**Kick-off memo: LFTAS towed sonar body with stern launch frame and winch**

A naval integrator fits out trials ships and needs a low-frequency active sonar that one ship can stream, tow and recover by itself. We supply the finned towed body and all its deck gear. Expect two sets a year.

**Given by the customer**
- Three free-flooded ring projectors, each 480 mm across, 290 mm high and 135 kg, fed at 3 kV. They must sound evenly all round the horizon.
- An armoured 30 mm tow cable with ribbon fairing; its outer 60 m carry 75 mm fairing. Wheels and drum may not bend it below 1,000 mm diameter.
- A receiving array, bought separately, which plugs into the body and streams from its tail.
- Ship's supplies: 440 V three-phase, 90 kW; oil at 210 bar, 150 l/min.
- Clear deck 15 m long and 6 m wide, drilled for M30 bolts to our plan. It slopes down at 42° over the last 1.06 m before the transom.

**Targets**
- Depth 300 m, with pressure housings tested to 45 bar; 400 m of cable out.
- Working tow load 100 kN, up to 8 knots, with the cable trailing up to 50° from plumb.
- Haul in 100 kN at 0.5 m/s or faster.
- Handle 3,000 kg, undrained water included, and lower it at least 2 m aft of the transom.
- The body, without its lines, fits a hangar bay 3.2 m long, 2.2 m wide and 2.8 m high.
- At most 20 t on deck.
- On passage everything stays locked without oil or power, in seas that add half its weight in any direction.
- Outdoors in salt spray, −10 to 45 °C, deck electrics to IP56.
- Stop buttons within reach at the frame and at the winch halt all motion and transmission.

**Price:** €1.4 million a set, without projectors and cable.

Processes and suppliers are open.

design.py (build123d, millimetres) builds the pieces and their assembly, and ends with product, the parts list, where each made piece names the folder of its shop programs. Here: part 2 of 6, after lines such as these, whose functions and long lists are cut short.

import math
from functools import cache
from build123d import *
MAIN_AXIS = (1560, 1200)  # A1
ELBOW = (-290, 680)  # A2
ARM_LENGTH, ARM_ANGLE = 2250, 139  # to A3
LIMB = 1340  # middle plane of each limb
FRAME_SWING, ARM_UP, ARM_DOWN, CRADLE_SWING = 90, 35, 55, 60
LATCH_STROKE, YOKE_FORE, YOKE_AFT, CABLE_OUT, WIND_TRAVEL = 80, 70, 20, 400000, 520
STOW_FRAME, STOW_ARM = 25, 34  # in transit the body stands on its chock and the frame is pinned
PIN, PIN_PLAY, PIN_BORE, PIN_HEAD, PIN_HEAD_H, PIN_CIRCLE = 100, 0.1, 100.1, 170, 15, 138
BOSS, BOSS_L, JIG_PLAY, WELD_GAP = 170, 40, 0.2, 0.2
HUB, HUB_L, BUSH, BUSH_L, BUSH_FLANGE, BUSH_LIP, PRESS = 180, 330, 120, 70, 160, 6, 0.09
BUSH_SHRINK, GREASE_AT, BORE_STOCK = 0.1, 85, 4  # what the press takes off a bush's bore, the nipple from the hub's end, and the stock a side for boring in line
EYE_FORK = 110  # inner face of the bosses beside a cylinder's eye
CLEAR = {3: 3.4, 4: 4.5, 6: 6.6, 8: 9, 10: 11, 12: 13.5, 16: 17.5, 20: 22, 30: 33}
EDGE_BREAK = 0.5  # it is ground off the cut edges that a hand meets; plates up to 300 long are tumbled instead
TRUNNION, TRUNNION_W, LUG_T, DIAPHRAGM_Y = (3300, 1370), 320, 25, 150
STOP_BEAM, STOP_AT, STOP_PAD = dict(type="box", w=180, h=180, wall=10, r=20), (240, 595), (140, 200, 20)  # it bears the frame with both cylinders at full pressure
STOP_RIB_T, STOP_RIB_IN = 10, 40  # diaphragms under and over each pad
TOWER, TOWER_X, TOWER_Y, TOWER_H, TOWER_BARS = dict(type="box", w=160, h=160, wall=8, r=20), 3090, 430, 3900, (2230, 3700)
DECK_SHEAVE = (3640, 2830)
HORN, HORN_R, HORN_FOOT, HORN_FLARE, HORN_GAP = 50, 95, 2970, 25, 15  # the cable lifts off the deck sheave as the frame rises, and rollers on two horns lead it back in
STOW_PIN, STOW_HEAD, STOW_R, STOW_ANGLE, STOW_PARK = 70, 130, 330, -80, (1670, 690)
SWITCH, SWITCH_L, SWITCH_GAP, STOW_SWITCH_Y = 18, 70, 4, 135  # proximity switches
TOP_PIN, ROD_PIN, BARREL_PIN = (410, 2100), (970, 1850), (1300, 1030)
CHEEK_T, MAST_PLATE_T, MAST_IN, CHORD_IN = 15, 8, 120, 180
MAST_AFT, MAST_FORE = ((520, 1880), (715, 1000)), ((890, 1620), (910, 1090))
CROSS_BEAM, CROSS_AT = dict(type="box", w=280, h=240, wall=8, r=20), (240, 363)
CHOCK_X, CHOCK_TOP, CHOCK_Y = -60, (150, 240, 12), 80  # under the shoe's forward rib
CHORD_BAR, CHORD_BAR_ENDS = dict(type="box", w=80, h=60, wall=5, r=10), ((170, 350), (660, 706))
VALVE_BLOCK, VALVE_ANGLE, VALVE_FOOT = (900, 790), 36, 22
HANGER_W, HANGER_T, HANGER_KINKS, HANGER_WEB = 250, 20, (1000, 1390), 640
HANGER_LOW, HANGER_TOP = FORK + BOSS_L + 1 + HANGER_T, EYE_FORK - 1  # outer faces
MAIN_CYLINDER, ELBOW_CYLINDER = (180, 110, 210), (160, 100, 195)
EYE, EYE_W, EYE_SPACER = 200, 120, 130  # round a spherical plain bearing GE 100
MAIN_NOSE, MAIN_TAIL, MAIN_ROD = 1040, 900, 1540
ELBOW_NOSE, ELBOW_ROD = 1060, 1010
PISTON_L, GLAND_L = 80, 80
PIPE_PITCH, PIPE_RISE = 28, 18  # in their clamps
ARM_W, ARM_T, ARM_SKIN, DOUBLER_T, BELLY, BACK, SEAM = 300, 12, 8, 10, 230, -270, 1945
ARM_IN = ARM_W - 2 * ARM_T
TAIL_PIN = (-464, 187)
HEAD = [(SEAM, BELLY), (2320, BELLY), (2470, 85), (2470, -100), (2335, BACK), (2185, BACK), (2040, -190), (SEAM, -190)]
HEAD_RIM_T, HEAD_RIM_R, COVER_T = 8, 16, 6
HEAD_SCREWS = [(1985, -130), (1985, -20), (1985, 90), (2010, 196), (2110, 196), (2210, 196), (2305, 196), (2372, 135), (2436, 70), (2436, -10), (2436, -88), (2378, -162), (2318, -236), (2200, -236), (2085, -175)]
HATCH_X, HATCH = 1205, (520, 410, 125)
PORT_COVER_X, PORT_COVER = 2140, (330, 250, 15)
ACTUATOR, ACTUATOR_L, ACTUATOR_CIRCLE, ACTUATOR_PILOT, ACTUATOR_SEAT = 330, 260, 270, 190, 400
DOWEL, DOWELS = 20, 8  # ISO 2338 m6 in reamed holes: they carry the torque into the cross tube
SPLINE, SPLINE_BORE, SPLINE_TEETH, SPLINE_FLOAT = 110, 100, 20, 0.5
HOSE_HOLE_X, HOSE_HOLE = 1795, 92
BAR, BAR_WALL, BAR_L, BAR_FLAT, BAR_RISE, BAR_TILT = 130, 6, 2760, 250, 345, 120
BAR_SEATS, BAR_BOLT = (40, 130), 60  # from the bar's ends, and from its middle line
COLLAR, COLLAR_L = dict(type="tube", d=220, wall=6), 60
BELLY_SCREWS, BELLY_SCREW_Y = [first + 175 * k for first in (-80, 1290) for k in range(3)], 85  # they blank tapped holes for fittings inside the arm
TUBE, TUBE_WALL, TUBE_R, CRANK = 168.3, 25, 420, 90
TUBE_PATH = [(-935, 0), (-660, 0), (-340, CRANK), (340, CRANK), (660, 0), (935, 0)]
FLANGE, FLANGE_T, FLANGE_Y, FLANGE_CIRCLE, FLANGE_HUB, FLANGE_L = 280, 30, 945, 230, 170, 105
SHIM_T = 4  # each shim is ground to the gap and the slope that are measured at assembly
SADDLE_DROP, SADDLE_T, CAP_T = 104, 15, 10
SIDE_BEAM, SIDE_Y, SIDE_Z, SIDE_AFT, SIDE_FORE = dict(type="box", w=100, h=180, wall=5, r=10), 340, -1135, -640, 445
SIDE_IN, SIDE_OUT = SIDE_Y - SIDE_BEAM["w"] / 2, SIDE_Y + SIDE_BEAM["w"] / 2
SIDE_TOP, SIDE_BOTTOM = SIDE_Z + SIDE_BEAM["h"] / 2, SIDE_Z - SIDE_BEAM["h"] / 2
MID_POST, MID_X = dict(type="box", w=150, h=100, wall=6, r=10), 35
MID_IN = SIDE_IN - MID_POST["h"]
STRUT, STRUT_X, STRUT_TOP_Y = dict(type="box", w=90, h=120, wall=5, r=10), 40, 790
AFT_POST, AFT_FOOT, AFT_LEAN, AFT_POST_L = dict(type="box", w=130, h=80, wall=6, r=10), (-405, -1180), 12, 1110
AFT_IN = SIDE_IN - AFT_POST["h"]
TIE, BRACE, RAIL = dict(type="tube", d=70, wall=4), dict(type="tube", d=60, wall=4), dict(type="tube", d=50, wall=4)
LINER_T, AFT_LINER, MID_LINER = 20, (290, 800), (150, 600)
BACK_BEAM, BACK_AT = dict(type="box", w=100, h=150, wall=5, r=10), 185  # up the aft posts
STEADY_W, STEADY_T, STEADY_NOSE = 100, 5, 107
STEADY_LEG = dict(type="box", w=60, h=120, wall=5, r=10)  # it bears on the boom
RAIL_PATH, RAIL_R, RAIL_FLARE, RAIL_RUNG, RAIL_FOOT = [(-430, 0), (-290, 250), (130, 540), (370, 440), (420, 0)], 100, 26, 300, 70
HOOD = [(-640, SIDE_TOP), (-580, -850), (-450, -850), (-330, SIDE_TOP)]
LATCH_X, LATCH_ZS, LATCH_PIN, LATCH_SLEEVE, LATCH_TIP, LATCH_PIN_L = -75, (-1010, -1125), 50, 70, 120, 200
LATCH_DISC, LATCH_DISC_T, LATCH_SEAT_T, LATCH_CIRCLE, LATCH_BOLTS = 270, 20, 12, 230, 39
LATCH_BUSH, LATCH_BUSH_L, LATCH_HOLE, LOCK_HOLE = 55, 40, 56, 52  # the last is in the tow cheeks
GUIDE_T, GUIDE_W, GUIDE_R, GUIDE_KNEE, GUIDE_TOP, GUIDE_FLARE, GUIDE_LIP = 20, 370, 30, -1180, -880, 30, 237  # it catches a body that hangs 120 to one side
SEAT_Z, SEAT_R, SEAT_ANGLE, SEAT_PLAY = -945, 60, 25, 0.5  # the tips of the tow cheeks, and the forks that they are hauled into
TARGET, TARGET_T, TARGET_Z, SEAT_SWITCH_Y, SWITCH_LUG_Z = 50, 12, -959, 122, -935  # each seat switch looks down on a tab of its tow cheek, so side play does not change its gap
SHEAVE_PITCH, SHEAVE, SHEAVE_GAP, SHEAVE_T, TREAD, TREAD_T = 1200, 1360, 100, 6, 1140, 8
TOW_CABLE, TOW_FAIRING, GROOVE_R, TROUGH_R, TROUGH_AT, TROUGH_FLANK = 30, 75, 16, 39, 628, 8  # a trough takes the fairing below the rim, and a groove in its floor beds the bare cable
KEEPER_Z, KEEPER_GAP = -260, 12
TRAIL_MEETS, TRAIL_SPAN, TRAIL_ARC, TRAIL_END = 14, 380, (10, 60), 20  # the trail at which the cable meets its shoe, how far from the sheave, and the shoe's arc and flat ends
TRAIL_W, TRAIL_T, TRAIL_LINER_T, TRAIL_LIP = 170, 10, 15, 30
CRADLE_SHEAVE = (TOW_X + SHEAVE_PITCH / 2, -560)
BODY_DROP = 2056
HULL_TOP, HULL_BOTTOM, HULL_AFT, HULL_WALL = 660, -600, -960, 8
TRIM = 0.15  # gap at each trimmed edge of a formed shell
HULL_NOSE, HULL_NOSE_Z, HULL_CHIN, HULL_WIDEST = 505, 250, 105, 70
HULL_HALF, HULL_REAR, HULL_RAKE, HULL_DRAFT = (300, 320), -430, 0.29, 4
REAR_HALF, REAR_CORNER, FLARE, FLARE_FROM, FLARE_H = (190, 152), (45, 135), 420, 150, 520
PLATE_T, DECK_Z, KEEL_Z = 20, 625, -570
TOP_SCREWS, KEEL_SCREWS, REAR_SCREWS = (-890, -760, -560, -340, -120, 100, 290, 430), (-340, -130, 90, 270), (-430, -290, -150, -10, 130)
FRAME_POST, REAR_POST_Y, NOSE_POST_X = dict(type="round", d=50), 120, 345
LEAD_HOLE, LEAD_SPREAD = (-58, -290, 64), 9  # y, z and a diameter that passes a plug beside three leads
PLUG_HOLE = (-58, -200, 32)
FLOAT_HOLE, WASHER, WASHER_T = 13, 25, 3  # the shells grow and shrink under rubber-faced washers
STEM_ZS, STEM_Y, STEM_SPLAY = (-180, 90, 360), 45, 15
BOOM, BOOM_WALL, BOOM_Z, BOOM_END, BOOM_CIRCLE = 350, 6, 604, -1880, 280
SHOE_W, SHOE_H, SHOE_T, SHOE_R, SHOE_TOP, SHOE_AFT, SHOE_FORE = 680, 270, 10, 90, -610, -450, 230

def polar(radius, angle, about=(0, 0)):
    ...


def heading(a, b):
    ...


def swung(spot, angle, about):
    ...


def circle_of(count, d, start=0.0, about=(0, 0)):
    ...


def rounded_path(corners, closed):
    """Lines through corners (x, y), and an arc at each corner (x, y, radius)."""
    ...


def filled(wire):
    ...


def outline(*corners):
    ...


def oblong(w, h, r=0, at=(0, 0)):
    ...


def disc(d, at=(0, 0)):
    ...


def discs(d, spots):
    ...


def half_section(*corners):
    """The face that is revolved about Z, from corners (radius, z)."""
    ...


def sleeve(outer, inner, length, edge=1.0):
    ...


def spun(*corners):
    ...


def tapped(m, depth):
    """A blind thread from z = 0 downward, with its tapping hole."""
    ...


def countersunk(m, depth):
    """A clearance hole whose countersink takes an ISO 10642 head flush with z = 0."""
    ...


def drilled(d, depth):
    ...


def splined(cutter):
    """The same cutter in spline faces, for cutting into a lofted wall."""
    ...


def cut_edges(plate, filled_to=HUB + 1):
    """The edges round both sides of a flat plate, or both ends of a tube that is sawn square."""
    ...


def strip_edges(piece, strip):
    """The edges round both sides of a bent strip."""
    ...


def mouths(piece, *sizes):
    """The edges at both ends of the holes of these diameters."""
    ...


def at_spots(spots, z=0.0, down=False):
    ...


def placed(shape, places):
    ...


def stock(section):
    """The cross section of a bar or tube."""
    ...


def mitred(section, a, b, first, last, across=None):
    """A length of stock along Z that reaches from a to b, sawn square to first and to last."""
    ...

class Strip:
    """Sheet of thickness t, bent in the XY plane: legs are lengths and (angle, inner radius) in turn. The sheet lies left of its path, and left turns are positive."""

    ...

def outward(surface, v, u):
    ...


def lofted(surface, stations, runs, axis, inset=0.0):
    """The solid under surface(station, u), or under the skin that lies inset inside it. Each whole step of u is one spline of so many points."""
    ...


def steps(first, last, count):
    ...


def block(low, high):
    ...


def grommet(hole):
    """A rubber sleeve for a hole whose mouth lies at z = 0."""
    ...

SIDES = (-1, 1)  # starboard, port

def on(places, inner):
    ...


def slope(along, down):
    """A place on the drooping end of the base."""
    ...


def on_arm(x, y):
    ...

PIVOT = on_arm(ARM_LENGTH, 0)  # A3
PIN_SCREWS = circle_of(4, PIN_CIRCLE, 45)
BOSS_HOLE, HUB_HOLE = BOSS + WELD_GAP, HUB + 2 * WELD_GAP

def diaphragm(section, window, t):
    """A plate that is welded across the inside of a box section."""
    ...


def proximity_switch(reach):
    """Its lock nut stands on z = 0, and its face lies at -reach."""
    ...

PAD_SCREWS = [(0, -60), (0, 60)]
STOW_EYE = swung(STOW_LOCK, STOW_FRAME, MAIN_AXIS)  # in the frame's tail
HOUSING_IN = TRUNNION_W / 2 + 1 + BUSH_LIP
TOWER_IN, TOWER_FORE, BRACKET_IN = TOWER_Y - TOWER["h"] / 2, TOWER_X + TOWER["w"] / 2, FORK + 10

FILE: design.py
def make_sheave_bracket():
    aft, (low, high) = TOWER_FORE - DECK_SHEAVE[0], (z - DECK_SHEAVE[1] for z in TOWER_BARS)
    with BuildPart() as part:
        extrude(outline((aft, low - 110), (170, 0, 115), (aft, high + 110), (aft, high - 110), (-110, 0, 60), (aft, low + 110)) - disc(BOSS_HOLE) - disc(HORN + 4 * WELD_GAP, (0, HORN_FOOT - DECK_SHEAVE[1])), 20)
        chamfer(cut_edges(part), EDGE_BREAK)
    return part.part


# ---- Main frame
HANGER_L = math.dist(ELBOW, TOP_PIN)
HANGER = Strip.through(HANGER_T, 60, [(0, -HANGER_LOW), (HANGER_KINKS[0], -HANGER_LOW), (HANGER_KINKS[1], -HANGER_TOP), (HANGER_L, -HANGER_TOP)])
HANGER_RIB_X = HANGER_KINKS[0] - 40
VALVE_SCREWS = [(x, y) for x in (-130, 130) for y in (-105, 105)]
CHORD_EDGE = CROSS_AT[1] + CROSS_BEAM["h"] / 2 + 12


def make_mast_cheek():
    web = outline((470, 2225), (1040, 1950), (1660, 1290), (1370, 925), (900, 680, 40), (730, 830, 40), (480, 1980)) - outline((925, 1700, 30), (1390, 1230, 30), (945, 1040, 30))
    way = STOW_ANGLE + STOW_FRAME
    tail = outline(polar(130, way + 90, MAIN_AXIS), MAIN_AXIS, BARREL_PIN, (1370, 935), polar(74, way - 45, STOW_EYE), polar(74, way + 80, STOW_EYE))
    with BuildPart() as part:
        extrude([web, disc(280, TOP_PIN), disc(250, ROD_PIN), disc(270, MAIN_AXIS), disc(250, BARREL_PIN), tail, disc(150, STOW_EYE)], CHEEK_T)
        extrude([*discs(BOSS_HOLE, (TOP_PIN, ROD_PIN, BARREL_PIN)), disc(HUB_HOLE, MAIN_AXIS), disc(STOW_PIN + 2, STOW_EYE)], CHEEK_T, mode=Mode.SUBTRACT)
        chamfer(cut_edges(part), EDGE_BREAK)
    return part.part


def make_mast_back():
    with BuildPart() as part:
        extrude(oblong(math.dist(*MAST_AFT), 2 * MAST_IN), MAST_PLATE_T)
        chamfer(cut_edges(part), EDGE_BREAK)
    return part.part


def make_mast_front():
    with BuildPart() as part:
        extrude(oblong(math.dist(*MAST_FORE), 2 * MAST_IN), MAST_PLATE_T)
        chamfer(cut_edges(part), EDGE_BREAK)
    return part.part


def make_mast_cap():
    with BuildPart() as part:
        extrude(oblong(130, 2 * (MAST_IN + CHEEK_T), 5), 10)
    return part.part


def make_frame_pad():  # a spacer that is welded round its rim
    with BuildPart() as part:
        extrude(outline((760, 860, 15), (725, 1030, 15), (950, 1005, 15), (1120, 860, 15), (900, 715, 15)) - outline((800, 875, 15), (778, 982, 15), (890, 968, 15), (1045, 860, 15), (903, 768, 15)), CHORD_IN - MAST_IN - CHEEK_T)
    return part.part


def make_chord_cheek():
    corners = [(-365, 795), (380, 1130, 60), (930, 1070, 60), (1170, 880, 60), (*slope(1130, CHORD_EDGE), 60), (*slope(70, CHORD_EDGE), 25), (*slope(70, 205), 25), (190, 330, 120), (-350, 556)]
    windows = [outline((170, 590, 30), (400, 900, 30), (700, 860, 30), (250, 500, 30)), outline((450, 400, 20), (720, 570, 20), (830, 450, 20), (620, 280, 20))]
    with BuildPart() as part:
        extrude([outline(*corners) - windows, disc(280, ELBOW)], CHEEK_T)
        extrude([disc(BOSS_HOLE, ELBOW), *placed(disc(12), on([Pos(*VALVE_BLOCK) * Rot(0, 0, VALVE_ANGLE)], at_spots(VALVE_SCREWS)))], CHEEK_T, mode=Mode.SUBTRACT)
        chamfer(cut_edges(part), EDGE_BREAK)
    return part.part


def make_chord_bar():
    with BuildPart() as part:
        extrude(stock(CHORD_BAR), math.dist(*CHORD_BAR_ENDS))
        chamfer(cut_edges(part), EDGE_BREAK)
    return part.part


def make_cross_beam():
    with BuildPart() as part:
        extrude(stock(CROSS_BEAM), 2 * (LIMB - CHORD_IN - CHEEK_T))
    return part.part


def make_chord_tie():
    with BuildPart() as part:
        extrude(stock(CROSS_BEAM), 2 * CHORD_IN)
    return part.part


def make_tie_diaphragm():
    return diaphragm(CROSS_BEAM, oblong(160, 90, 44, (0, 25)), STOP_RIB_T)


def make_frame_gusset():
    with BuildPart() as part:
        extrude(outline((0, 0), (300, 0), (300, 25), (25, 330), (0, 330)), 12)
        chamfer(cut_edges(part), EDGE_BREAK)
    return part.part


STOW_PIVOT = swung(swung(PIVOT, -STOW_ARM, ELBOW), -STOW_FRAME, MAIN_AXIS)
CHOCK = swung((STOW_PIVOT[0] + CHOCK_X, STOW_PIVOT[1] - BODY_DROP + SHOE_TOP - SHOE_H - STOP_PAD[2] - CHOCK_TOP[2] - 0.5), STOW_FRAME, MAIN_AXIS)


def make_chock_cheek():
    """It stands on the cross beam, and its top is level when the frame is stowed."""
    top = [polar(s * (CHOCK_TOP[0] / 2 - 10), STOW_FRAME, CHOCK) for s in SIDES]
    foot = [slope(CROSS_AT[0] + s * (CROSS_BEAM["w"] / 2 - CROSS_BEAM["r"]), CROSS_AT[1] - CROSS_BEAM["h"] / 2) for s in SIDES]
    with BuildPart() as part:
        extrude(outline(*foot, *top[::-1]), CHEEK_T)
    return part.part


def make_chock_top():
    with BuildPart() as part:
        extrude(oblong(*CHOCK_TOP[:2], 10) - discs(6, PAD_SCREWS), CHOCK_TOP[2])
    return part.part


def make_hanger_flange():
    ends = [HANGER.leg(0), HANGER.leg(2) * Pos(HANGER.legs[-1], 0)]
    with BuildPart() as part:
        extrude(HANGER.section(), HANGER_W / 2, both=True)
        extrude(placed(disc(HANGER_W), ends), HANGER_T)
        extrude([*placed(disc(PIN_BORE), ends), *(ends[0] * hole for hole in discs(12, PIN_SCREWS))], HANGER_T, mode=Mode.SUBTRACT)
        chamfer(strip_edges(part, HANGER), EDGE_BREAK)
    return part.part


def make_hanger_web():
    low, top, shift = HANGER_LOW - HANGER_T, HANGER_TOP - HANGER_T, HANGER_T * math.tan(math.radians(HANGER.legs[1][0] / 2))
    edge = [(HANGER_WEB, low), (HANGER_KINKS[0] - shift, low, 60), (HANGER_KINKS[1] - shift, top, 60 + HANGER_T), (HANGER_L - 90, top)]
    with BuildPart() as part:
        extrude(outline(*edge, *[(c[0], -c[1], *c[2:]) for c in edge[::-1]], (HANGER_WEB + 110, -90, 40), (HANGER_WEB + 110, 90, 40)), 12)
        chamfer(cut_edges(part), EDGE_BREAK)
    return part.part


def make_hanger_rib():
    with BuildPart() as part:
        extrude(oblong(HANGER_W / 2 - 6, 2 * (HANGER_LOW - HANGER_T)), 12)
        chamfer(cut_edges(part), EDGE_BREAK)
    return part.part


# ---- Cylinders: X runs along the rod, Z along the pins
def along_x(*corners):
    return Rot(0, 90, 0) * spun(*corners)


def barrel(cylinder, tail, floor, nose):
    bore, rod, outside = (d / 2 for d in cylinder)
    return along_x((0, tail), (outside, tail), (outside, nose - GLAND_L), (outside + 10, nose - GLAND_L), (outside + 10, nose), (rod + 0.05, nose), (rod + 0.05, nose - GLAND_L), (bore, nose - GLAND_L), (bore, floor), (0, floor))


def cylinder_eye(nipple):
    """With its spherical bearing, the spacers that fill the fork, and a grease nipple at an angle."""
    with BuildPart() as part:
        extrude(disc(EYE), EYE_W / 2, both=True)
        extrude(disc(EYE_SPACER), EYE_FORK - 1, both=True)
        add(Rot(0, 0, nipple) * along_x((0, 0), (5, 0), (5, EYE / 2 + 3), (2, EYE / 2 + 10), (0, EYE / 2 + 10)))
    return part.part


def piston_rod(cylinder, length):
    """The eye is at the origin, and the piston at -X."""
    piston, rod = cylinder[0] / 2 - 0.05, cylinder[1] / 2
    with BuildPart() as part:
        add(along_x((0, 0), (rod, 0), (rod, PISTON_L - length), (piston, PISTON_L - length), (piston, -length), (0, -length)))
        add(cylinder_eye(-60))
        extrude(disc(PIN), EYE_FORK, both=True, mode=Mode.SUBTRACT)
    return part.part


def main_length(swing):
    return math.dist(TRUNNION, polar(math.dist(MAIN_AXIS, ROD_PIN), heading(MAIN_AXIS, ROD_PIN) - swing, MAIN_AXIS))


def elbow_length(down):
    return math.dist(BARREL_PIN, polar(math.hypot(*TAIL_PIN), ARM_ANGLE + heading((0, 0), TAIL_PIN) + down, ELBOW))


def make_main_barrel():
    bore, _, outside = MAIN_CYLINDER
    with BuildPart() as part:
        extrude(oblong(220, 250, 40), TRUNNION_W / 2, both=True)
        extrude(disc(PIN - PIN_PLAY), HOUSING_IN + BUSH_L, both=True)
        extrude(disc(10), HOUSING_IN + BUSH_L + 10, both=True)  # grease nipples
        add(along_x((0, -200), (bore / 2, -200), (bore / 2, 200), (0, 200)), mode=Mode.SUBTRACT)
        add(barrel(MAIN_CYLINDER, -MAIN_TAIL, main_length(FRAME_SWING) - MAIN_ROD - 5, MAIN_NOSE))
        extrude(oblong(180, 70, at=(290, -outside / 2 - 20)), 55, both=True)  # counterbalance valves
    return part.part


def make_main_rod():
    return piston_rod(MAIN_CYLINDER, MAIN_ROD)


def make_elbow_barrel():
    with BuildPart() as part:
        add(barrel(ELBOW_CYLINDER, 60, elbow_length(ARM_DOWN) - ELBOW_ROD - 5, ELBOW_NOSE))
        add(cylinder_eye(120))
        extrude(disc(PIN), EYE_FORK, both=True, mode=Mode.SUBTRACT)
    return part.part


def make_elbow_rod():
    return piston_rod(ELBOW_CYLINDER, ELBOW_ROD)


# ---- Arms
HEAD_RIM = Strip.through(HEAD_RIM_T, HEAD_RIM_R, HEAD[::-1])
HATCH_SCREWS = [(HATCH_X + i * x, (BELLY + BACK) / 2 + j * y) for i in SIDES for j in SIDES for x, y in ((50, 180), (150, 178), (222, 125), (235, 42))]
ACTUATOR_SCREWS = circle_of(16, ACTUATOR_CIRCLE)
FLANGE_SCREWS, FLANGE_DOWELS = circle_of(8, FLANGE_CIRCLE, 22.5), circle_of(DOWELS, FLANGE_CIRCLE)
PORT_SCREWS = [(x, y) for x in (-140, 140) for y in steps(-100, 100, 5)]
BAR_AT = polar(BAR_RISE, 88, PIVOT)
BAR_HOLES = [(x, y) for x in (-BAR_BOLT, BAR_BOLT) for y in BAR_SEATS]


def arm_side():
    return outline(*[(*c, HEAD_RIM_R + HEAD_RIM_T) for c in HEAD[1:6]], (*HEAD[6], HEAD_RIM_R), HEAD[7], (SEAM, BACK), (-130, BACK, 150), (-560, 140), (-420, BELLY)) + disc(210, TAIL_PIN) - disc(HUB_HOLE) - disc(BOSS_HOLE, TAIL_PIN)


def make_arm_outer_side():
    with BuildPart() as part:
        extrude(arm_side() - disc(ACTUATOR + 10, (ARM_LENGTH, 0)) - oblong(HATCH[0] - 110, HATCH[1] - 110, 80, (HATCH_X, (BELLY + BACK) / 2)), ARM_T)
        extrude(discs(10, HEAD_SCREWS + HATCH_SCREWS), ARM_T, mode=Mode.SUBTRACT)
        chamfer(cut_edges(part), EDGE_BREAK)
    return part.part


def make_arm_inner_side():
    with BuildPart() as part:
        extrude(arm_side() - disc(ACTUATOR_PILOT + 2, (ARM_LENGTH, 0)), ARM_T)
        extrude(discs(CLEAR[20], [(ARM_LENGTH + x, y) for x, y in ACTUATOR_SCREWS]), ARM_T, mode=Mode.SUBTRACT)
        chamfer(cut_edges(part), EDGE_BREAK)
    return part.part


def make_actuator_seat():  # it stiffens the head's inner side against the cross tube's end moment, and centres the actuator
    with BuildPart() as part:
        extrude(disc(ACTUATOR_SEAT) - disc(ACTUATOR_PILOT) - discs(CLEAR[20], ACTUATOR_SCREWS), PLATE_T)
        chamfer(cut_edges(part), EDGE_BREAK)
    return part.part


def make_shaft_collar():
    with BuildPart() as part:
        extrude(stock(COLLAR), COLLAR_L)
        chamfer(cut_edges(part), EDGE_BREAK)
    return part.part


def make_hose_grommet():
    return grommet(HOSE_HOLE)


def make_pipe_clamp():
    """The pipes run along X."""
    with BuildPart() as part:
        extrude(Plane.YZ * (oblong(3 * PIPE_PITCH + 6, 2 * PIPE_RISE, at=(0, PIPE_RISE)) - discs(20, [(k * PIPE_PITCH, PIPE_RISE) for k in (-1, 0, 1)])), 15, both=True)
    return part.part


def make_arm_back():
    with BuildPart() as part:
        extrude(oblong(SEAM, ARM_IN, at=(SEAM / 2, 0)), ARM_SKIN)
        chamfer(cut_edges(part), EDGE_BREAK)
    return part.part


def make_arm_belly():
    with BuildPart() as part:
        extrude(oblong(SEAM + 280, ARM_IN, at=((SEAM - 280) / 2, 0)) - disc(HOSE_HOLE, (HOSE_HOLE_X, 0)) - discs(10, [(x, BELLY_SCREW_Y) for x in BELLY_SCREWS]), ARM_SKIN)
        chamfer(cut_edges(part), EDGE_BREAK)
    return part.part


def make_arm_bulkhead():
    with BuildPart() as part:
        extrude(oblong(BELLY - BACK - 2 * ARM_SKIN, ARM_IN) - oblong(220, 140, 50), ARM_SKIN)
    return part.part


def make_arm_doubler():
    with BuildPart() as part:
        extrude(outline((560, 0, 40), (140, 205, 40), (-140, 205, 40), (-230, 0, 40), (-110, -215, 40), (140, -215, 40)) - disc(HUB_HOLE), DOUBLER_T)
        chamfer(cut_edges(part), EDGE_BREAK)
    return part.part


def make_head_rim():
    port = Plane((PORT_COVER_X, BELLY, 0), x_dir=(1, 0, 0), z_dir=(0, 1, 0))
    with BuildPart() as part:
        extrude(HEAD_RIM.section(), ARM_IN / 2, both=True)
        extrude([port * hole for hole in [oblong(220, 170, 30), *discs(8, PORT_SCREWS)]], -HEAD_RIM_T, mode=Mode.SUBTRACT)
        chamfer(strip_edges(part, HEAD_RIM), EDGE_BREAK)
    return part.part


def make_head_cover():
    corners = [(1960, 220), (2315, 220), (2460, 80), (2460, -96), (2330, -260), (2188, -260), (2043, -180), (1960, -180)]
    with BuildPart() as part:
        extrude(outline(*[(*c, 20) for c in corners]) - discs(CLEAR[10], HEAD_SCREWS), COVER_T)
        chamfer(cut_edges(part), EDGE_BREAK)
    return part.part


def make_arm_hatch():
    with BuildPart() as part:
        extrude(oblong(*HATCH, (HATCH_X, (BELLY + BACK) / 2)) - discs(CLEAR[10], HATCH_SCREWS), COVER_T)
        chamfer(cut_edges(part), EDGE_BREAK)
    return part.part


def make_port_cover():
    with BuildPart() as part:
        extrude(oblong(*PORT_COVER[:2], 12) - discs(CLEAR[8], PORT_SCREWS), PORT_COVER[2])
        chamfer(cut_edges(part), EDGE_BREAK)
    return part.part


def make_lifting_eye():
    with BuildPart() as part:
        extrude(outline((-50, 0), (50, 0), (0, 150, 30)) - disc(30, (0, 52)), ARM_T)
    return part.part


def make_bar_seat():
    """X runs across the upper bar's flat end, which lies on y = 0."""
    seat = Plane((*BAR_AT, 0), x_dir=(*polar(1, BAR_TILT - 90), 0), z_dir=(0, 0, 1))
    a, b = (seat.to_local_coords(Vector(*on_arm(*corner))) for corner in HEAD[3:5])
    foot = [a + (b - a) * share for share in (0.06, 0.94)]
    with BuildPart() as part:
        extrude(outline((-90, -BAR_WALL), *[(p.X, p.Y) for p in foot], (90, -BAR_WALL)), 20)
        add([Pos(x, -BAR_WALL, 10) * Rot(-90, 0, 0) * tapped(12, 24) for x in (-BAR_BOLT, BAR_BOLT)], mode=Mode.SUBTRACT)
    return part.part


def make_upper_bar():
    flat, taper = math.pi * (BAR - BAR_WALL) / 2 + BAR_WALL, 1.2 * BAR
    with BuildPart() as part:
        for less, mode in ((0, Mode.ADD), (2 * BAR_WALL, Mode.SUBTRACT)):
            thin, full = 2 * BAR_WALL - less + 0.02, BAR - less
            rows = [(BAR_FLAT, flat - less, thin), (BAR_FLAT + taper, full + 0.02, full)]
            rows = [(0, flat, thin)] * (not less) + rows
            rows += [(BAR_L - z, w, h) for z, w, h in rows[::-1]]
            loft([Pos(0, 0, z) * oblong(w, h, h / 2) for z, w, h in rows], ruled=True, mode=mode)
        add([Pos(x, BAR_WALL, z) * Rot(-90, 0, 0) * drilled(CLEAR[12], 2 * BAR_WALL + 2) for x, y in BAR_HOLES for z in (y, BAR_L - y)], mode=Mode.SUBTRACT)
    return part.part


# The rotary actuator stands on z = 0, inside the head; its shaft points to -z.
SHAFT_REACH = LIMB - ARM_IN / 2 - FLANGE_Y - 3


def make_actuator_case():
    pilot = (ACTUATOR_PILOT - JIG_PLAY) / 2
    with BuildPart() as part:
        revolve(half_section((65, -ARM_T - 25), (pilot, -ARM_T - 25), (pilot, 0), (ACTUATOR / 2, 0), (ACTUATOR / 2, ACTUATOR_L), (10, ACTUATOR_L), (10, ACTUATOR_L - 30), (65, ACTUATOR_L - 30)))
        extrude(discs(20, ACTUATOR_SCREWS), 40, mode=Mode.SUBTRACT)
        extrude([Pos(0, 0, ACTUATOR_L) * hole for hole in discs(6, circle_of(3, 90))], -16, mode=Mode.SUBTRACT)
    return part.part


# DIN 5480 110 x 5 x 20, drawn with straight flanks
SPLINE_TOOTH = [(SPLINE_BORE / 2 - 0.5, -6.1), (SPLINE / 2, -2.4), (SPLINE / 2, 2.4), (SPLINE_BORE / 2 - 0.5, 6.1)]
SPLINE_CORNERS = [polar(r, angle + 360 * k / SPLINE_TEETH) for k in range(SPLINE_TEETH) for r, angle in SPLINE_TOOTH]


def make_actuator_shaft():
    core, shoulder = SPLINE_BORE / 2 - 2, FLANGE_L - SHAFT_REACH - 3 + SPLINE_FLOAT
    teeth = filled(outline(*SPLINE_CORNERS).outer_wire().offset_2d(-0.05, Kind.INTERSECTION))
    with BuildPart() as part:
        revolve(half_section((0, -SHAFT_REACH), (core, -SHAFT_REACH), (core, shoulder), (64.95, shoulder), (64.95, ACTUATOR_L - 30.1), (9.95, ACTUATOR_L - 30.1), (9.95, ACTUATOR_L), (0, ACTUATOR_L)))
        extrude(Pos(0, 0, shoulder) * teeth, -SHAFT_REACH - shoulder)
    return part.part


def make_cradle_encoder():
    with BuildPart() as part:
        revolve(half_section((0, 0), (55, 0), (55, 6), (34, 6), (34, 22), (0, 22)))
        extrude(discs(CLEAR[6], circle_of(3, 90)), 6, mode=Mode.SUBTRACT)
    return part.part


def make_drive_flange():
    bore = SPLINE_BORE / 2
    with BuildPart() as part:
        revolve(half_section((bore + 1, 0), (FLANGE / 2 - 1, 0), (FLANGE / 2, 1), (FLANGE / 2, FLANGE_T - 1), (FLANGE / 2 - 1, FLANGE_T), (FLANGE_HUB / 2, FLANGE_T), (FLANGE_HUB / 2, FLANGE_L - 2), (FLANGE_HUB / 2 - 2, FLANGE_L), (bore + 1, FLANGE_L), (bore, FLANGE_L - 1), (bore, 1)))
        extrude(outline(*SPLINE_CORNERS), FLANGE_L, mode=Mode.SUBTRACT)
        extrude(discs(CLEAR[16], FLANGE_SCREWS) + discs(DOWEL, FLANGE_DOWELS), FLANGE_T, mode=Mode.SUBTRACT)
    return part.part


# ---- Cradle
CAP_Z, MID_FOOT = -SADDLE_DROP - CAP_T, GUIDE_KNEE + 3 * CAP_T
STRUT_ENDS = lambda s: ((STRUT_X, s * SIDE_Y, SIDE_TOP), (STRUT_X, s * STRUT_TOP_Y, CAP_Z))
BRACE_ENDS = lambda s: ((290, s * SIDE_Y, SIDE_TOP), (150, s * STRUT_TOP_Y, CAP_Z))
CORNER_END = SIDE_FORE + SIDE_Y - MID_IN
UP, FORWARD = (0, 0, 1), (1, 0, 0)
AFT_FRAME = Pos(AFT_FOOT[0], 0, AFT_FOOT[1]) * Rot(0, -AFT_LEAN, 0)
AFT_LINER_AT, MID_LINER_Z = (45, 690), -570
AFT_LINER_SCREWS, MID_LINER_SCREWS = [(-AFT_LINER_AT[0], z) for z in steps(-340, 340, 4)], [(0, z) for z in steps(-240, 240, 3)]
LATCH_MID = sum(LATCH_ZS) / 2
LATCH_SCREWS = circle_of(4, 2 * LATCH_BOLTS * math.sqrt(2), 45)
DISC_SCREWS = [polar(LATCH_CIRCLE / 2, angle) for angle in (135, 165, 195, 225, 315, 345)]
LATCH_OUT = SIDE_OUT + LATCH_SEAT_T + LATCH_DISC_T
STEADY_CHIN = (-630, 190)  # from the back beam's aft face
STEADY = [(0, -70), (-130, -70), STEADY_CHIN, polar(STEADY_NOSE, 90 - AFT_LEAN, STEADY_CHIN), (0, 70)]
STEADY_AT = AFT_FRAME * Pos(-BACK_BEAM["w"] / 2, 0, BACK_AT)
STEADY_TIP = (STEADY_AT * Pos(STEADY[3][0], 0, STEADY[3][1])).position
STEADY_X, STEADY_FOOT = STEADY_TIP.X - STEADY_LEG["w"] / 2, BOOM_Z + BOOM / 2 - BODY_DROP + LINER_T + STEADY_T
STEADY_LEG_L = math.ceil(STEADY_TIP.Z - STEADY_FOOT) + 5
STEADY_BELLY = Strip.through(STEADY_T, 10, [STEADY[2], STEADY[1], STEADY[0]])
HOOD_STRIP = Strip.through(5, 40, [(HOOD[3][0] - 6, SIDE_TOP + 10), *HOOD[2:0:-1], (HOOD[0][0] + 3, SIDE_TOP + 10)])
RAIL_TILT = lambda s: Plane((0, s * SIDE_Y, SIDE_BOTTOM), x_dir=(1, 0, 0), z_dir=(0, math.cos(math.radians(RAIL_FLARE)), s * math.sin(math.radians(RAIL_FLARE)))).location


def make_cross_tube():
    path = rounded_path([TUBE_PATH[0], *[(*c, TUBE_R) for c in TUBE_PATH[1:-1]], TUBE_PATH[-1]], False)
    with BuildPart() as part:
        sweep(Plane.YZ.offset(TUBE_PATH[0][0]) * (disc(TUBE) - disc(TUBE - 2 * TUBE_WALL)), path)
    return part.part


def make_tube_flange():
    with BuildPart() as part:
        revolve(sleeve(FLANGE, TUBE + WELD_GAP, FLANGE_T))
        extrude(discs(16, FLANGE_SCREWS) + discs(DOWEL, FLANGE_DOWELS), FLANGE_T, mode=Mode.SUBTRACT)
        chamfer(mouths(part, 16, DOWEL), EDGE_BREAK)
    return part.part


def make_flange_shim():
    with BuildPart() as part:
        extrude(disc(FLANGE) - disc(TUBE) - discs(CLEAR[16], FLANGE_SCREWS) - discs(DOWEL + 1, FLANGE_DOWELS), SHIM_T)
    return part.part


def make_tube_saddle():
    with BuildPart() as part:
        extrude(outline((-70, -SADDLE_DROP), (90, -SADDLE_DROP), (95, -15), (-95, -15)) - disc(TUBE + WELD_GAP), SADDLE_T)
    return part.part


def make_post_cap():
    with BuildPart() as part:
        extrude(oblong(195, MID_POST["h"] + 10, 8, (20, 0)), CAP_T)
    return part.part


def make_post_foot():
    with BuildPart() as part:
        extrude(oblong(MID_POST["w"], MID_POST["h"], MID_POST["r"]) - disc(12), CAP_T)
    return part.part


def make_strut_cap():
    with BuildPart() as part:
        extrude(oblong(275, 120, 20, (60, 0)), CAP_T)
    return part.part


def side_beam(s):
    with BuildPart() as part:
        add(mitred(SIDE_BEAM, (SIDE_AFT, 0, 0), (SIDE_FORE, 0, 0), FORWARD, (math.cos(math.pi / 8), -s * math.sin(math.pi / 8), 0), (0, 1, 0)))
        add(Pos(SIDE_BEAM["w"] / 2, LATCH_ZS[1] - SIDE_Z, LATCH_X - SIDE_AFT) * Rot(0, 90, 0) * drilled(LATCH_HOLE, SIDE_BEAM["w"] + 2), mode=Mode.SUBTRACT)
    return part.part


def make_starboard_beam():
    return side_beam(-1)


def make_port_beam():
    return side_beam(1)


def make_corner_beam():
    return mitred(SIDE_BEAM, (SIDE_FORE, SIDE_Y, 0), (CORNER_END, MID_IN, 0), (math.cos(math.pi / 8), -math.sin(math.pi / 8), 0), (0, 1, 0), (0, 1, 0))


def make_beam_end():
    with BuildPart() as part:
        extrude(oblong(SIDE_BEAM["w"], SIDE_BEAM["h"], SIDE_BEAM["r"]), 5)
    return part.part


def make_mid_post():
    with BuildPart() as part:
        extrude(stock(MID_POST), CRANK + CAP_Z - MID_FOOT)
        add([Pos(x, MID_POST["h"] / 2, MID_LINER_Z - MID_FOOT + z) * Rot(-90, 0, 0) * drilled(6, MID_POST["wall"] + 4) for x, z in MID_LINER_SCREWS], mode=Mode.SUBTRACT)
        chamfer(cut_edges(part), EDGE_BREAK)
    return part.part


def make_side_strut():
    return mitred(STRUT, *STRUT_ENDS(1), UP, UP)


def make_front_brace():
    return mitred(BRACE, *BRACE_ENDS(1), UP, UP)


def make_aft_post():
    with BuildPart() as part:
        extrude(stock(AFT_POST), AFT_POST_L)
        add([Pos(0, AFT_POST["h"] / 2, AFT_LINER_AT[1] + z) * Rot(-90, 0, 0) * drilled(6, AFT_POST["wall"] + 4) for x, z in AFT_LINER_SCREWS], mode=Mode.SUBTRACT)
        chamfer(cut_edges(part), EDGE_BREAK)
    return part.part


def make_guide_bridge():
    with BuildPart() as part:
        extrude(outline((-70, -SIDE_IN), (70, -SIDE_IN), (150, -170, 30), (150, 170, 30), (70, SIDE_IN), (-70, SIDE_IN), (-70, AFT_IN - 10), (10, 130, 30), (10, -130, 30), (-70, 10 - AFT_IN)), 20)
        chamfer(cut_edges(part), EDGE_BREAK)
    return part.part


def make_back_beam():
    with BuildPart() as part:
        extrude(stock(BACK_BEAM), 2 * AFT_IN)
    return part.part


def tie_ends(s):
    post, share = (AFT_FRAME * Pos(0, s * SIDE_IN, 870)).position, 0.87
    return (post.X, post.Y, post.Z), (STRUT_X - STRUT["h"] / 2, s * (SIDE_Y + share * (STRUT_TOP_Y - SIDE_Y)), SIDE_TOP + share * (CAP_Z - SIDE_TOP))


def make_starboard_tie():
    return mitred(TIE, *tie_ends(-1), (0, 1, 0), FORWARD)


def make_port_tie():
    return mitred(TIE, *tie_ends(1), (0, 1, 0), FORWARD)


def liner(size, screws):
    with BuildPart() as part:
        extrude(oblong(*size, 15), LINER_T)
        add(placed(countersunk(6, LINER_T), at_spots(screws, LINER_T)), mode=Mode.SUBTRACT)
    return part.part


def make_aft_liner():
    return liner(AFT_LINER, AFT_LINER_SCREWS)


def make_post_liner():
    return liner(MID_LINER, MID_LINER_SCREWS)


def make_sheave_leg():
    x, z = CRADLE_SHEAVE
    corners = [(CORNER_END - 85, SIDE_BOTTOM), (CORNER_END + 85, SIDE_BOTTOM), (x + 100, z - 20), (x + 50, z + 50), (MID_X + 70, -90, 30), (MID_X - 55, -90), (MID_X - 55, -200), (MID_X + 70, -200, 30), (x - 75, z - 20, 40)]
    with BuildPart() as part:
        extrude(outline(*corners) + disc(230, CRADLE_SHEAVE) - disc(BOSS_HOLE, CRADLE_SHEAVE), 12)
        chamfer(cut_edges(part), EDGE_BREAK)
    return part.part


def make_sheave_rib():  # it takes the cable's side pull from the leg to the corner beam
    top = CRADLE_SHEAVE[1] - BOSS / 2 - 15
    with BuildPart() as part:
        extrude(outline((MID_IN, SIDE_TOP), (MID_IN + 110, SIDE_TOP), (MID_IN + 25, top), (MID_IN, top)), PLATE_T)
        chamfer(cut_edges(part), EDGE_BREAK)
    return part.part


def make_cable_keeper():  # it keeps a slack cable on the sheave
    post, beside = MID_X - MID_POST["w"] / 2, SHEAVE_GAP / 2 + SHEAVE_T + KEEPER_GAP
    notch = CRADLE_SHEAVE[0] - math.sqrt((SHEAVE / 2 + KEEPER_GAP) ** 2 - (KEEPER_Z - CAP_T / 2 - CRADLE_SHEAVE[1]) ** 2)
    side = [(notch - 70, 110, 30), (post - 60, SIDE_IN - 10, 15), (post, SIDE_IN - 10), (post, beside, 10), (notch, beside, 20)]
    with BuildPart() as part:
        extrude(outline(*side, *[(c[0], -c[1], *c[2:]) for c in side[::-1]]), CAP_T)
        chamfer(cut_edges(part), EDGE_BREAK)
    return part.part


# In tow the cradle floats. A cable that trails aft of it runs from the sheave onto a shoe of the same radius
TRAIL_AT = polar(TRAIL_SPAN, -90 - TRAIL_MEETS, polar(SHEAVE_PITCH, 180 - TRAIL_MEETS, CRADLE_SHEAVE))
TRAIL_FACE = (SHEAVE_PITCH - TOW_CABLE) / 2
TRAIL_R = TRAIL_FACE - TRAIL_LINER_T - TRAIL_T
trail_ends = lambda r: [polar(TRAIL_END, way - angle, polar(r, -angle, TRAIL_AT)) for way, angle in zip((90, -90), TRAIL_ARC)]

trail_strip = lambda t, r: Strip(t, [TRAIL_END, (TRAIL_ARC[0] - TRAIL_ARC[1], r), TRAIL_END], trail_ends(r)[0], -90 - TRAIL_ARC[0])
trail_screws = lambda r: [Plane((*polar(r, -angle, TRAIL_AT), s * (TRAIL_W / 2 - 20)), z_dir=(*polar(1, -angle), 0)).location for angle in steps(TRAIL_ARC[0] + 4, TRAIL_ARC[1] - 4, 4) for s in SIDES]
TRAIL_PLATE, TRAIL_LINER = trail_strip(TRAIL_T, TRAIL_R), trail_strip(TRAIL_LINER_T, TRAIL_R + TRAIL_T)


def trail_web(r):
    """It sits on the forward face and the underside of the back beam."""
    half, high, corner = BACK_BEAM["w"] / 2, BACK_BEAM["h"] / 2, BACK_BEAM["r"]
    on_beam = lambda x, z: polar(BACK_AT + z, 90 + AFT_LEAN, polar(x, AFT_LEAN, AFT_FOOT))
    apex = polar(r / math.cos(math.radians(TRAIL_ARC[1] - TRAIL_ARC[0]) / 2), -sum(TRAIL_ARC) / 2, TRAIL_AT)
    (top, end), (top_in, end_in) = trail_ends(r), trail_ends(TRAIL_R - 25)
    with BuildPart() as part:
        extrude(outline(top, (*apex, r), end, end_in, on_beam(corner - half, -high), (*on_beam(half, -high), corner), on_beam(half, high - corner), top_in), TRAIL_T)
    return part.part


def make_trail_rib():
    return trail_web(TRAIL_R - WELD_GAP / 2)


def make_trail_cheek():
    with BuildPart() as part:
        add(trail_web(TRAIL_FACE + TRAIL_LIP))
        chamfer(cut_edges(part), EDGE_BREAK)
    return part.part


def make_trail_plate():
    with BuildPart() as part:
        extrude(TRAIL_PLATE.section(), TRAIL_W / 2, both=True)
        add(placed(drilled(6, TRAIL_T + 2), trail_screws(TRAIL_R + TRAIL_T)), mode=Mode.SUBTRACT)
    return part.part


def make_trail_liner():
    with BuildPart() as part:
        extrude(TRAIL_LINER.section(), TRAIL_W / 2 - 4, both=True)
        add(placed(countersunk(6, TRAIL_LINER_T + 2), trail_screws(TRAIL_FACE)), mode=Mode.SUBTRACT)
    return part.part


def make_steady_side():
    with BuildPart() as part:
        extrude(outline(STEADY[0], (*STEADY[1], 10 + STEADY_T), *STEADY[2:]), STEADY_T)
        chamfer(cut_edges(part), EDGE_BREAK)
    return part.part


def make_steady_top():
    with BuildPart() as part:
        extrude(oblong(math.dist(*STEADY[3:]) - 4, STEADY_W - 2 * STEADY_T), STEADY_T)
        chamfer(cut_edges(part), EDGE_BREAK)
    return part.part


def make_steady_belly():
    with BuildPart() as part:
        extrude(STEADY_BELLY.section(), STEADY_W / 2 - STEADY_T, both=True)
        chamfer(strip_edges(part, STEADY_BELLY), EDGE_BREAK)
    return part.part


def make_steady_leg():
    with BuildPart() as part:
        extrude(stock(STEADY_LEG), STEADY_LEG_L)
        chamfer(cut_edges(part), EDGE_BREAK)
    return part.part


def make_steady_end():
    with BuildPart() as part:
        extrude(oblong(STEADY_LEG["w"], STEADY_LEG["h"], STEADY_LEG["r"]), STEADY_T)
    return part.part


def make_steady_pad():
    with BuildPart() as part:
        extrude(oblong(STEADY_LEG["w"], STEADY_LEG["h"], STEADY_LEG["r"]), LINER_T)
    return part.part


def make_hood_cheek():
    with BuildPart() as part:
        extrude(outline(HOOD[0], (*HOOD[1], 45), (*HOOD[2], 45), HOOD[3]), 5)
        chamfer(cut_edges(part), EDGE_BREAK)
    return part.part


def make_hood():
    with BuildPart() as part:
        extrude(HOOD_STRIP.section(), SIDE_BEAM["w"] / 2 - 15, both=True)
        extrude(HOOD_STRIP.leg(2) * oblong(125, 46, 23, (HOOD_STRIP.legs[-1] / 2 + 5, 0)), 5, mode=Mode.SUBTRACT)
        slot = [edge for face in part.faces() for window in face.inner_wires() for edge in window.edges()]
        chamfer(strip_edges(part, HOOD_STRIP) + slot, EDGE_BREAK)
    return part.part


def make_lashing_pin():
    with BuildPart() as part:
        revolve(half_section((0, 0), (22, 0), (22, 110), (14, 120), (0, 120)))
    return part.part


def rail_line():
    """The guide rail's middle line, between its two mitred feet."""
    cut = lambda a, b: polar(RAIL_FOOT, heading(a, b), a)
    return [cut(*RAIL_PATH[:2]), *[(*c, RAIL_R) for c in RAIL_PATH[1:-1]], cut(*RAIL_PATH[:-3:-1])]


def make_guide_rail():
    line = rail_line()
    start = Plane((*line[0], 0), z_dir=(*polar(1, heading(*line[:2])), 0))
    with BuildPart() as part:
        sweep(start * stock(RAIL), rounded_path(line, False))
    return part.part


def rail_foot_ends(s, end):
    """From the side beam's underside to the rail's aft (0) or forward (-1) end."""
    return [(RAIL_TILT(s) * Pos(*at)).position for at in (RAIL_PATH[end], rail_line()[end])]


def rail_foot(end):
    a, b = rail_foot_ends(1, end)
    return mitred(RAIL, a, b, UP, b - a)


def make_aft_rail_foot():
    return rail_foot(0)


def make_fore_rail_foot():
    return rail_foot(-1)


def across_rail(a, b, height):
    """Where the inner side of the rail's leg a to b crosses a height."""
    inner = polar(RAIL["d"] / 2, heading(a, b) - 90, a)
    return (inner[0] + (height - inner[1]) * (b[0] - a[0]) / (b[1] - a[1]), height, 0)


RUNG_ENDS = (across_rail(*RAIL_PATH[1:3], RAIL_RUNG), across_rail(*RAIL_PATH[3:5], RAIL_RUNG))
leg_normal = lambda a, b: (*polar(1, heading(a, b) + 90), 0)
STAY_X = 0
STAY_FOOT = RAIL_RUNG + (STAY_X - RUNG_ENDS[0][0]) * math.tan(math.radians(heading(*RAIL_PATH[1:3])))


def make_rail_rung():
    return mitred(RAIL, *RUNG_ENDS, leg_normal(*RAIL_PATH[1:3]), leg_normal(*RAIL_PATH[3:5]))


def make_upper_stay():
    return mitred(RAIL, (0, 0, 0), (0, 0, RAIL_RUNG - RAIL["d"] / 2), (math.sin(math.radians(RAIL_FLARE)), 0, math.cos(math.radians(RAIL_FLARE))), UP)


def make_lower_stay():
    return mitred(RAIL, (STAY_X, RAIL_RUNG + RAIL["d"] / 2, 0), (STAY_X, STAY_FOOT, 0), (0, 1, 0), leg_normal(*RAIL_PATH[1:3]), FORWARD)


LATCH_CENTRES = [(0, z - LATCH_MID) for z in LATCH_ZS]


def latch_plate(holes, t):
    """Its notch clears the side strut."""
    with BuildPart() as part:
        extrude(disc(LATCH_DISC) - oblong(200, 200, 8, (STRUT_X - STRUT["h"] / 2 - LATCH_X + 98, SIDE_TOP - LATCH_MID + 98)) - discs(LATCH_HOLE, LATCH_CENTRES) - holes, t)
    return part.part


def make_latch_seat():
    return latch_plate(discs(10, DISC_SCREWS), LATCH_SEAT_T)


def make_latch_disc():
    return latch_plate(discs(CLEAR[10], DISC_SCREWS) + discs(10, [(x, z + y) for _, z in LATCH_CENTRES for x, y in LATCH_SCREWS]), LATCH_DISC_T)


SLEEVE_NIPPLE = Pos(LATCH_SLEEVE / 2, 0, MID_POST["h"] / 2) * Rot(0, 90, 0)


def make_latch_sleeve():  # it is bored after welding, and holds grease between two bushes
    with BuildPart() as part:
        revolve(sleeve(LATCH_SLEEVE, LATCH_BUSH, MID_POST["h"]))
        add(SLEEVE_NIPPLE * drilled(10, (LATCH_SLEEVE - LATCH_BUSH) / 2 + 3), mode=Mode.SUBTRACT)
    return part.part


def make_latch_bush():
    with BuildPart() as part:
        revolve(sleeve(LATCH_BUSH + 0.08, LATCH_PIN + BUSH_SHRINK, LATCH_BUSH_L, 0.5))
    return part.part


GUIDE_IN = MID_IN - GUIDE_T
LATCH_GUIDE = Strip.through(GUIDE_T, GUIDE_R, [polar(GUIDE_LIP, 180 - GUIDE_FLARE), (0, 0), (GUIDE_TOP - GUIDE_KNEE, 0)])


def seat_apex(r):
    """The height at which the flanks of a tip of radius r meet."""
    return SEAT_Z - r + r / math.sin(math.radians(SEAT_ANGLE))


def seat_half(r, z):
    return (seat_apex(r) - z) * math.tan(math.radians(SEAT_ANGLE))


def make_latch_guide():  # its flared lip leads a tow cheek in from the side, and then keeps it on the lock pins
    holes = discs(LATCH_HOLE, [(z - GUIDE_KNEE, 0) for z in LATCH_ZS])
    with BuildPart() as part:
        extrude(LATCH_GUIDE.section(), GUIDE_W / 2, both=True)
        extrude([Plane.XZ * hole for hole in holes], -GUIDE_T, mode=Mode.SUBTRACT)
        chamfer(strip_edges(part, LATCH_GUIDE), EDGE_BREAK)
    return part.part


def make_latch_fork():  # it centres and levels a tow cheek fore and aft, and stops it at the height of the lock pins
    r, half = SEAT_R + SEAT_PLAY, GUIDE_W / 2 - 8
    mouth = seat_half(r, GUIDE_KNEE)
    with BuildPart() as part:
        extrude(outline((-half, GUIDE_TOP - 8), (-half, GUIDE_KNEE, 5), (-mouth, GUIDE_KNEE, 20), (0, seat_apex(r), r), (mouth, GUIDE_KNEE, 20), (half, GUIDE_KNEE, 5), (half, GUIDE_TOP - 8)), PLATE_T)
        chamfer(cut_edges(part), EDGE_BREAK)
    return part.part


def make_latch_gusset():
    knee, top = (MID_IN, GUIDE_KNEE + GUIDE_T * math.tan(math.radians(GUIDE_FLARE / 2))), SIDE_TOP - SIDE_BEAM["r"]
    toe = polar(180, GUIDE_FLARE - 90, knee)
    with BuildPart() as part:
        extrude(outline((MID_IN, top), (*knee, GUIDE_R), toe, (SIDE_IN, toe[1] + 6), (SIDE_IN, top)), PLATE_T)
    return part.part


SEAT_REACH = SWITCH_LUG_Z + PLATE_T - TARGET_Z - SWITCH_GAP


def make_switch_lug():  # it stands out from the fork, which lies at y = 0
    with BuildPart() as part:
        extrude(outline((-25, 0), (-25, -TARGET, 20), (25, -TARGET, 20), (25, 0)) - disc(SWITCH, (0, SEAT_SWITCH_Y - GUIDE_IN + PLATE_T)), PLATE_T)
    return part.part


def make_seat_switch():  # the latches shut only when both switches see the tow cheeks at their seats
    return proximity_switch(SEAT_REACH)


def make_lock_pin():
    r = (LATCH_PIN - PIN_PLAY) / 2
    with BuildPart() as part:
        revolve(half_section((0, 0), (r - 9, 0), (r, 18), (r, LATCH_PIN_L - 1), (r - 1, LATCH_PIN_L), (0, LATCH_PIN_L)))
        add(Pos(0, 0, LATCH_PIN_L) * tapped(16, 30), mode=Mode.SUBTRACT)
    return part.part


# The latch cylinder stands on z = 0; its rod points to -z.
LATCH_REACH = LATCH_OUT - LATCH_TIP - LATCH_PIN_L


def make_latch_cylinder():
    with BuildPart() as part:
        extrude(oblong(100, 100, 12) - discs(CLEAR[10], LATCH_SCREWS) - disc(25.1), 15)
        revolve(half_section((12.55, 15), (36, 15), (36, 185), (42, 185), (42, 205), (16, 205), (16, 220), (0, 220), (0, 55 + LATCH_STROKE), (25, 55 + LATCH_STROKE), (25, 25), (12.55, 25)))
    return part.part


def make_latch_rod():
    with BuildPart() as part:
        revolve(half_section((0, -LATCH_REACH - 24), (8, -LATCH_REACH - 24), (8, -LATCH_REACH), (12.5, -LATCH_REACH), (12.5, 25), (24.95, 25), (24.95, 55), (0, 55)))
    return part.part


# ---- Towed body: shells
def ease(share):
    share = min(max(share, 0), 1)
    return share**3 * (10 - 15 * share + 6 * share**2)


def hull(z, u):
    """The port side at height z; u runs over the nose (0 to 1), the flank, the rear corner and the rear wall (3 to 4), and a little past the middle plane."""
    rise, blend, past = (z - HULL_BOTTOM) / (HULL_TOP - HULL_BOTTOM), ease((z + 50) / 650), 25
    half = HULL_HALF[0] + (HULL_HALF[1] - HULL_HALF[0]) * rise
    if u <= 1:
        nose = HULL_NOSE - HULL_CHIN * ((z - HULL_NOSE_Z) / (HULL_BOTTOM - HULL_NOSE_Z)) ** 2
        return Vector(HULL_WIDEST + (nose - HULL_WIDEST) * math.cos(u * math.pi / 2), (half + past) * math.sin(u * math.pi / 2) - past, z)
    rear = HULL_REAR - HULL_RAKE * (z - HULL_BOTTOM) - FLARE * ease((z - FLARE_FROM) / FLARE_H)
    wide, corner = (a + (b - a) * blend for a, b in (REAR_HALF, REAR_CORNER))
    wall = lambda y: Vector(rear + y * math.tan(math.radians(HULL_DRAFT)), y, z)
    run = HULL_WIDEST - wall(wide).X
    flank = lambda share: Vector(HULL_WIDEST - run * share, half - (half - wide) * share**2, z)
    if u <= 2:
        return flank((u - 1) * (1 - corner / run))
    if u <= 3:
        return flank(1 - corner / run) * (3 - u) ** 2 + wall(wide) * (2 * (3 - u) * (u - 2)) + wall(wide - corner) * (u - 2) ** 2
    return wall((wide - corner) * (4 - u) - past * (u - 3))


def solve(miss, low, high):
    for _ in range(40):
        low, high = ((low + high) / 2, high) if miss((low + high) / 2) * miss(low) > 0 else (low, (low + high) / 2)
    return low


def hull_u(x, z):
    return solve(lambda u: hull(z, u).X - x, 0, 4)


@cache
def hull_form(inset):
    return lofted(hull, steps(HULL_BOTTOM - 30, HULL_TOP + 30, 34), (11, 8, 9, 3), UP, inset)


def stem_frame(z):
    """Between two stem screws, with X out of the nose."""
    u = solve(lambda u: hull(z, u).Y - STEM_Y, 0, 1)
    way = outward(hull, z, u)
    return Plane((hull(z, u).X, 0, z), x_dir=(way.X, 0, way.Z), z_dir=(-way.Z, 0, way.X)).location


def stem_screw(s):
    return Pos(0, s * STEM_Y, 0) * Rot(0, 0, s * STEM_SPLAY) * Rot(0, 90, 0)


def shell_screws(s):
    """The screws of one hull shell, with Z out of the hull."""
    places = [stem_frame(z) * stem_screw(s) for z in STEM_ZS]
    for z, xs in ((DECK_Z + PLATE_T / 2, TOP_SCREWS), (KEEL_Z + PLATE_T / 2, KEEL_SCREWS)):
        for x in xs:
            at, way = hull(z, hull_u(x, z)), outward(hull, z, hull_u(x, z))
            places.append(Plane((at.X, s * at.Y, z), z_dir=(way.X, s * way.Y, way.Z)).location)
    return places + [Plane(on_rear(s * REAR_POST_Y, z), z_dir=rear_normal(s)).location for z in REAR_SCREWS]


def on_rear(y, z):
    return Vector(HULL_REAR - HULL_RAKE * (z - HULL_BOTTOM) + abs(y) * math.tan(math.radians(HULL_DRAFT)), y, z)


def rear_normal(s):
    return Vector(-1, s * math.tan(math.radians(HULL_DRAFT)), -HULL_RAKE).normalized()


REAR_WAY = rear_normal(0)
LEAD_AT = Plane(on_rear(*LEAD_HOLE[:2]), x_dir=(0, 1, 0), z_dir=REAR_WAY).location
LEADS = [(i * LEAD_SPREAD, j * LEAD_SPREAD) for i, j in ((-1, 1), (-1, -1), (1, -1), (1, 1))]
PLUG_AT = Plane(on_rear(*PLUG_HOLE[:2]), z_dir=rear_normal(-1)).location


@cache
def hull_shell():
    return (hull_form(0) - hull_form(HULL_WALL)) & block((HULL_AFT + TRIM, TRIM, HULL_BOTTOM), (2 * HULL_NOSE, 2 * HULL_HALF[1], HULL_TOP - TRIM))


def make_port_shell():
    with BuildPart() as part:
        add(hull_shell())
        add(placed(splined(drilled(FLOAT_HOLE, HULL_WALL + 3)), shell_screws(1)), mode=Mode.SUBTRACT)
    return part.part


def make_starboard_shell():
    with BuildPart() as part:
        add(hull_shell().mirror(Plane.XZ))
        add([*placed(splined(drilled(FLOAT_HOLE, HULL_WALL + 3)), shell_screws(-1)), LEAD_AT * splined(drilled(LEAD_HOLE[2], HULL_WALL + 4)), PLUG_AT * splined(drilled(PLUG_HOLE[2], HULL_WALL + 4))], mode=Mode.SUBTRACT)
    return part.part


def make_lead_grommet():  # it is split, and is closed round the leads once their plugs are through
    r = LEAD_HOLE[2] / 2 - 0.1
    with BuildPart() as part:
        revolve(half_section((0, -14), (r, -14), (r, 3), (r + 5, 3), (r + 5, 7), (0, 7)))
        extrude(discs(12, LEADS), 14, both=True, mode=Mode.SUBTRACT)
    return part.part


def make_hull_plug():  # it shuts the hole by which the hull is rinsed
    r = PLUG_HOLE[2] / 2 - 0.1
    with BuildPart() as part:
        revolve(half_section((0, -12), (r, -12), (r, 0.2), (r + 6, 0.2), (r + 6, 4, 2), (0, 4)))
    return part.part
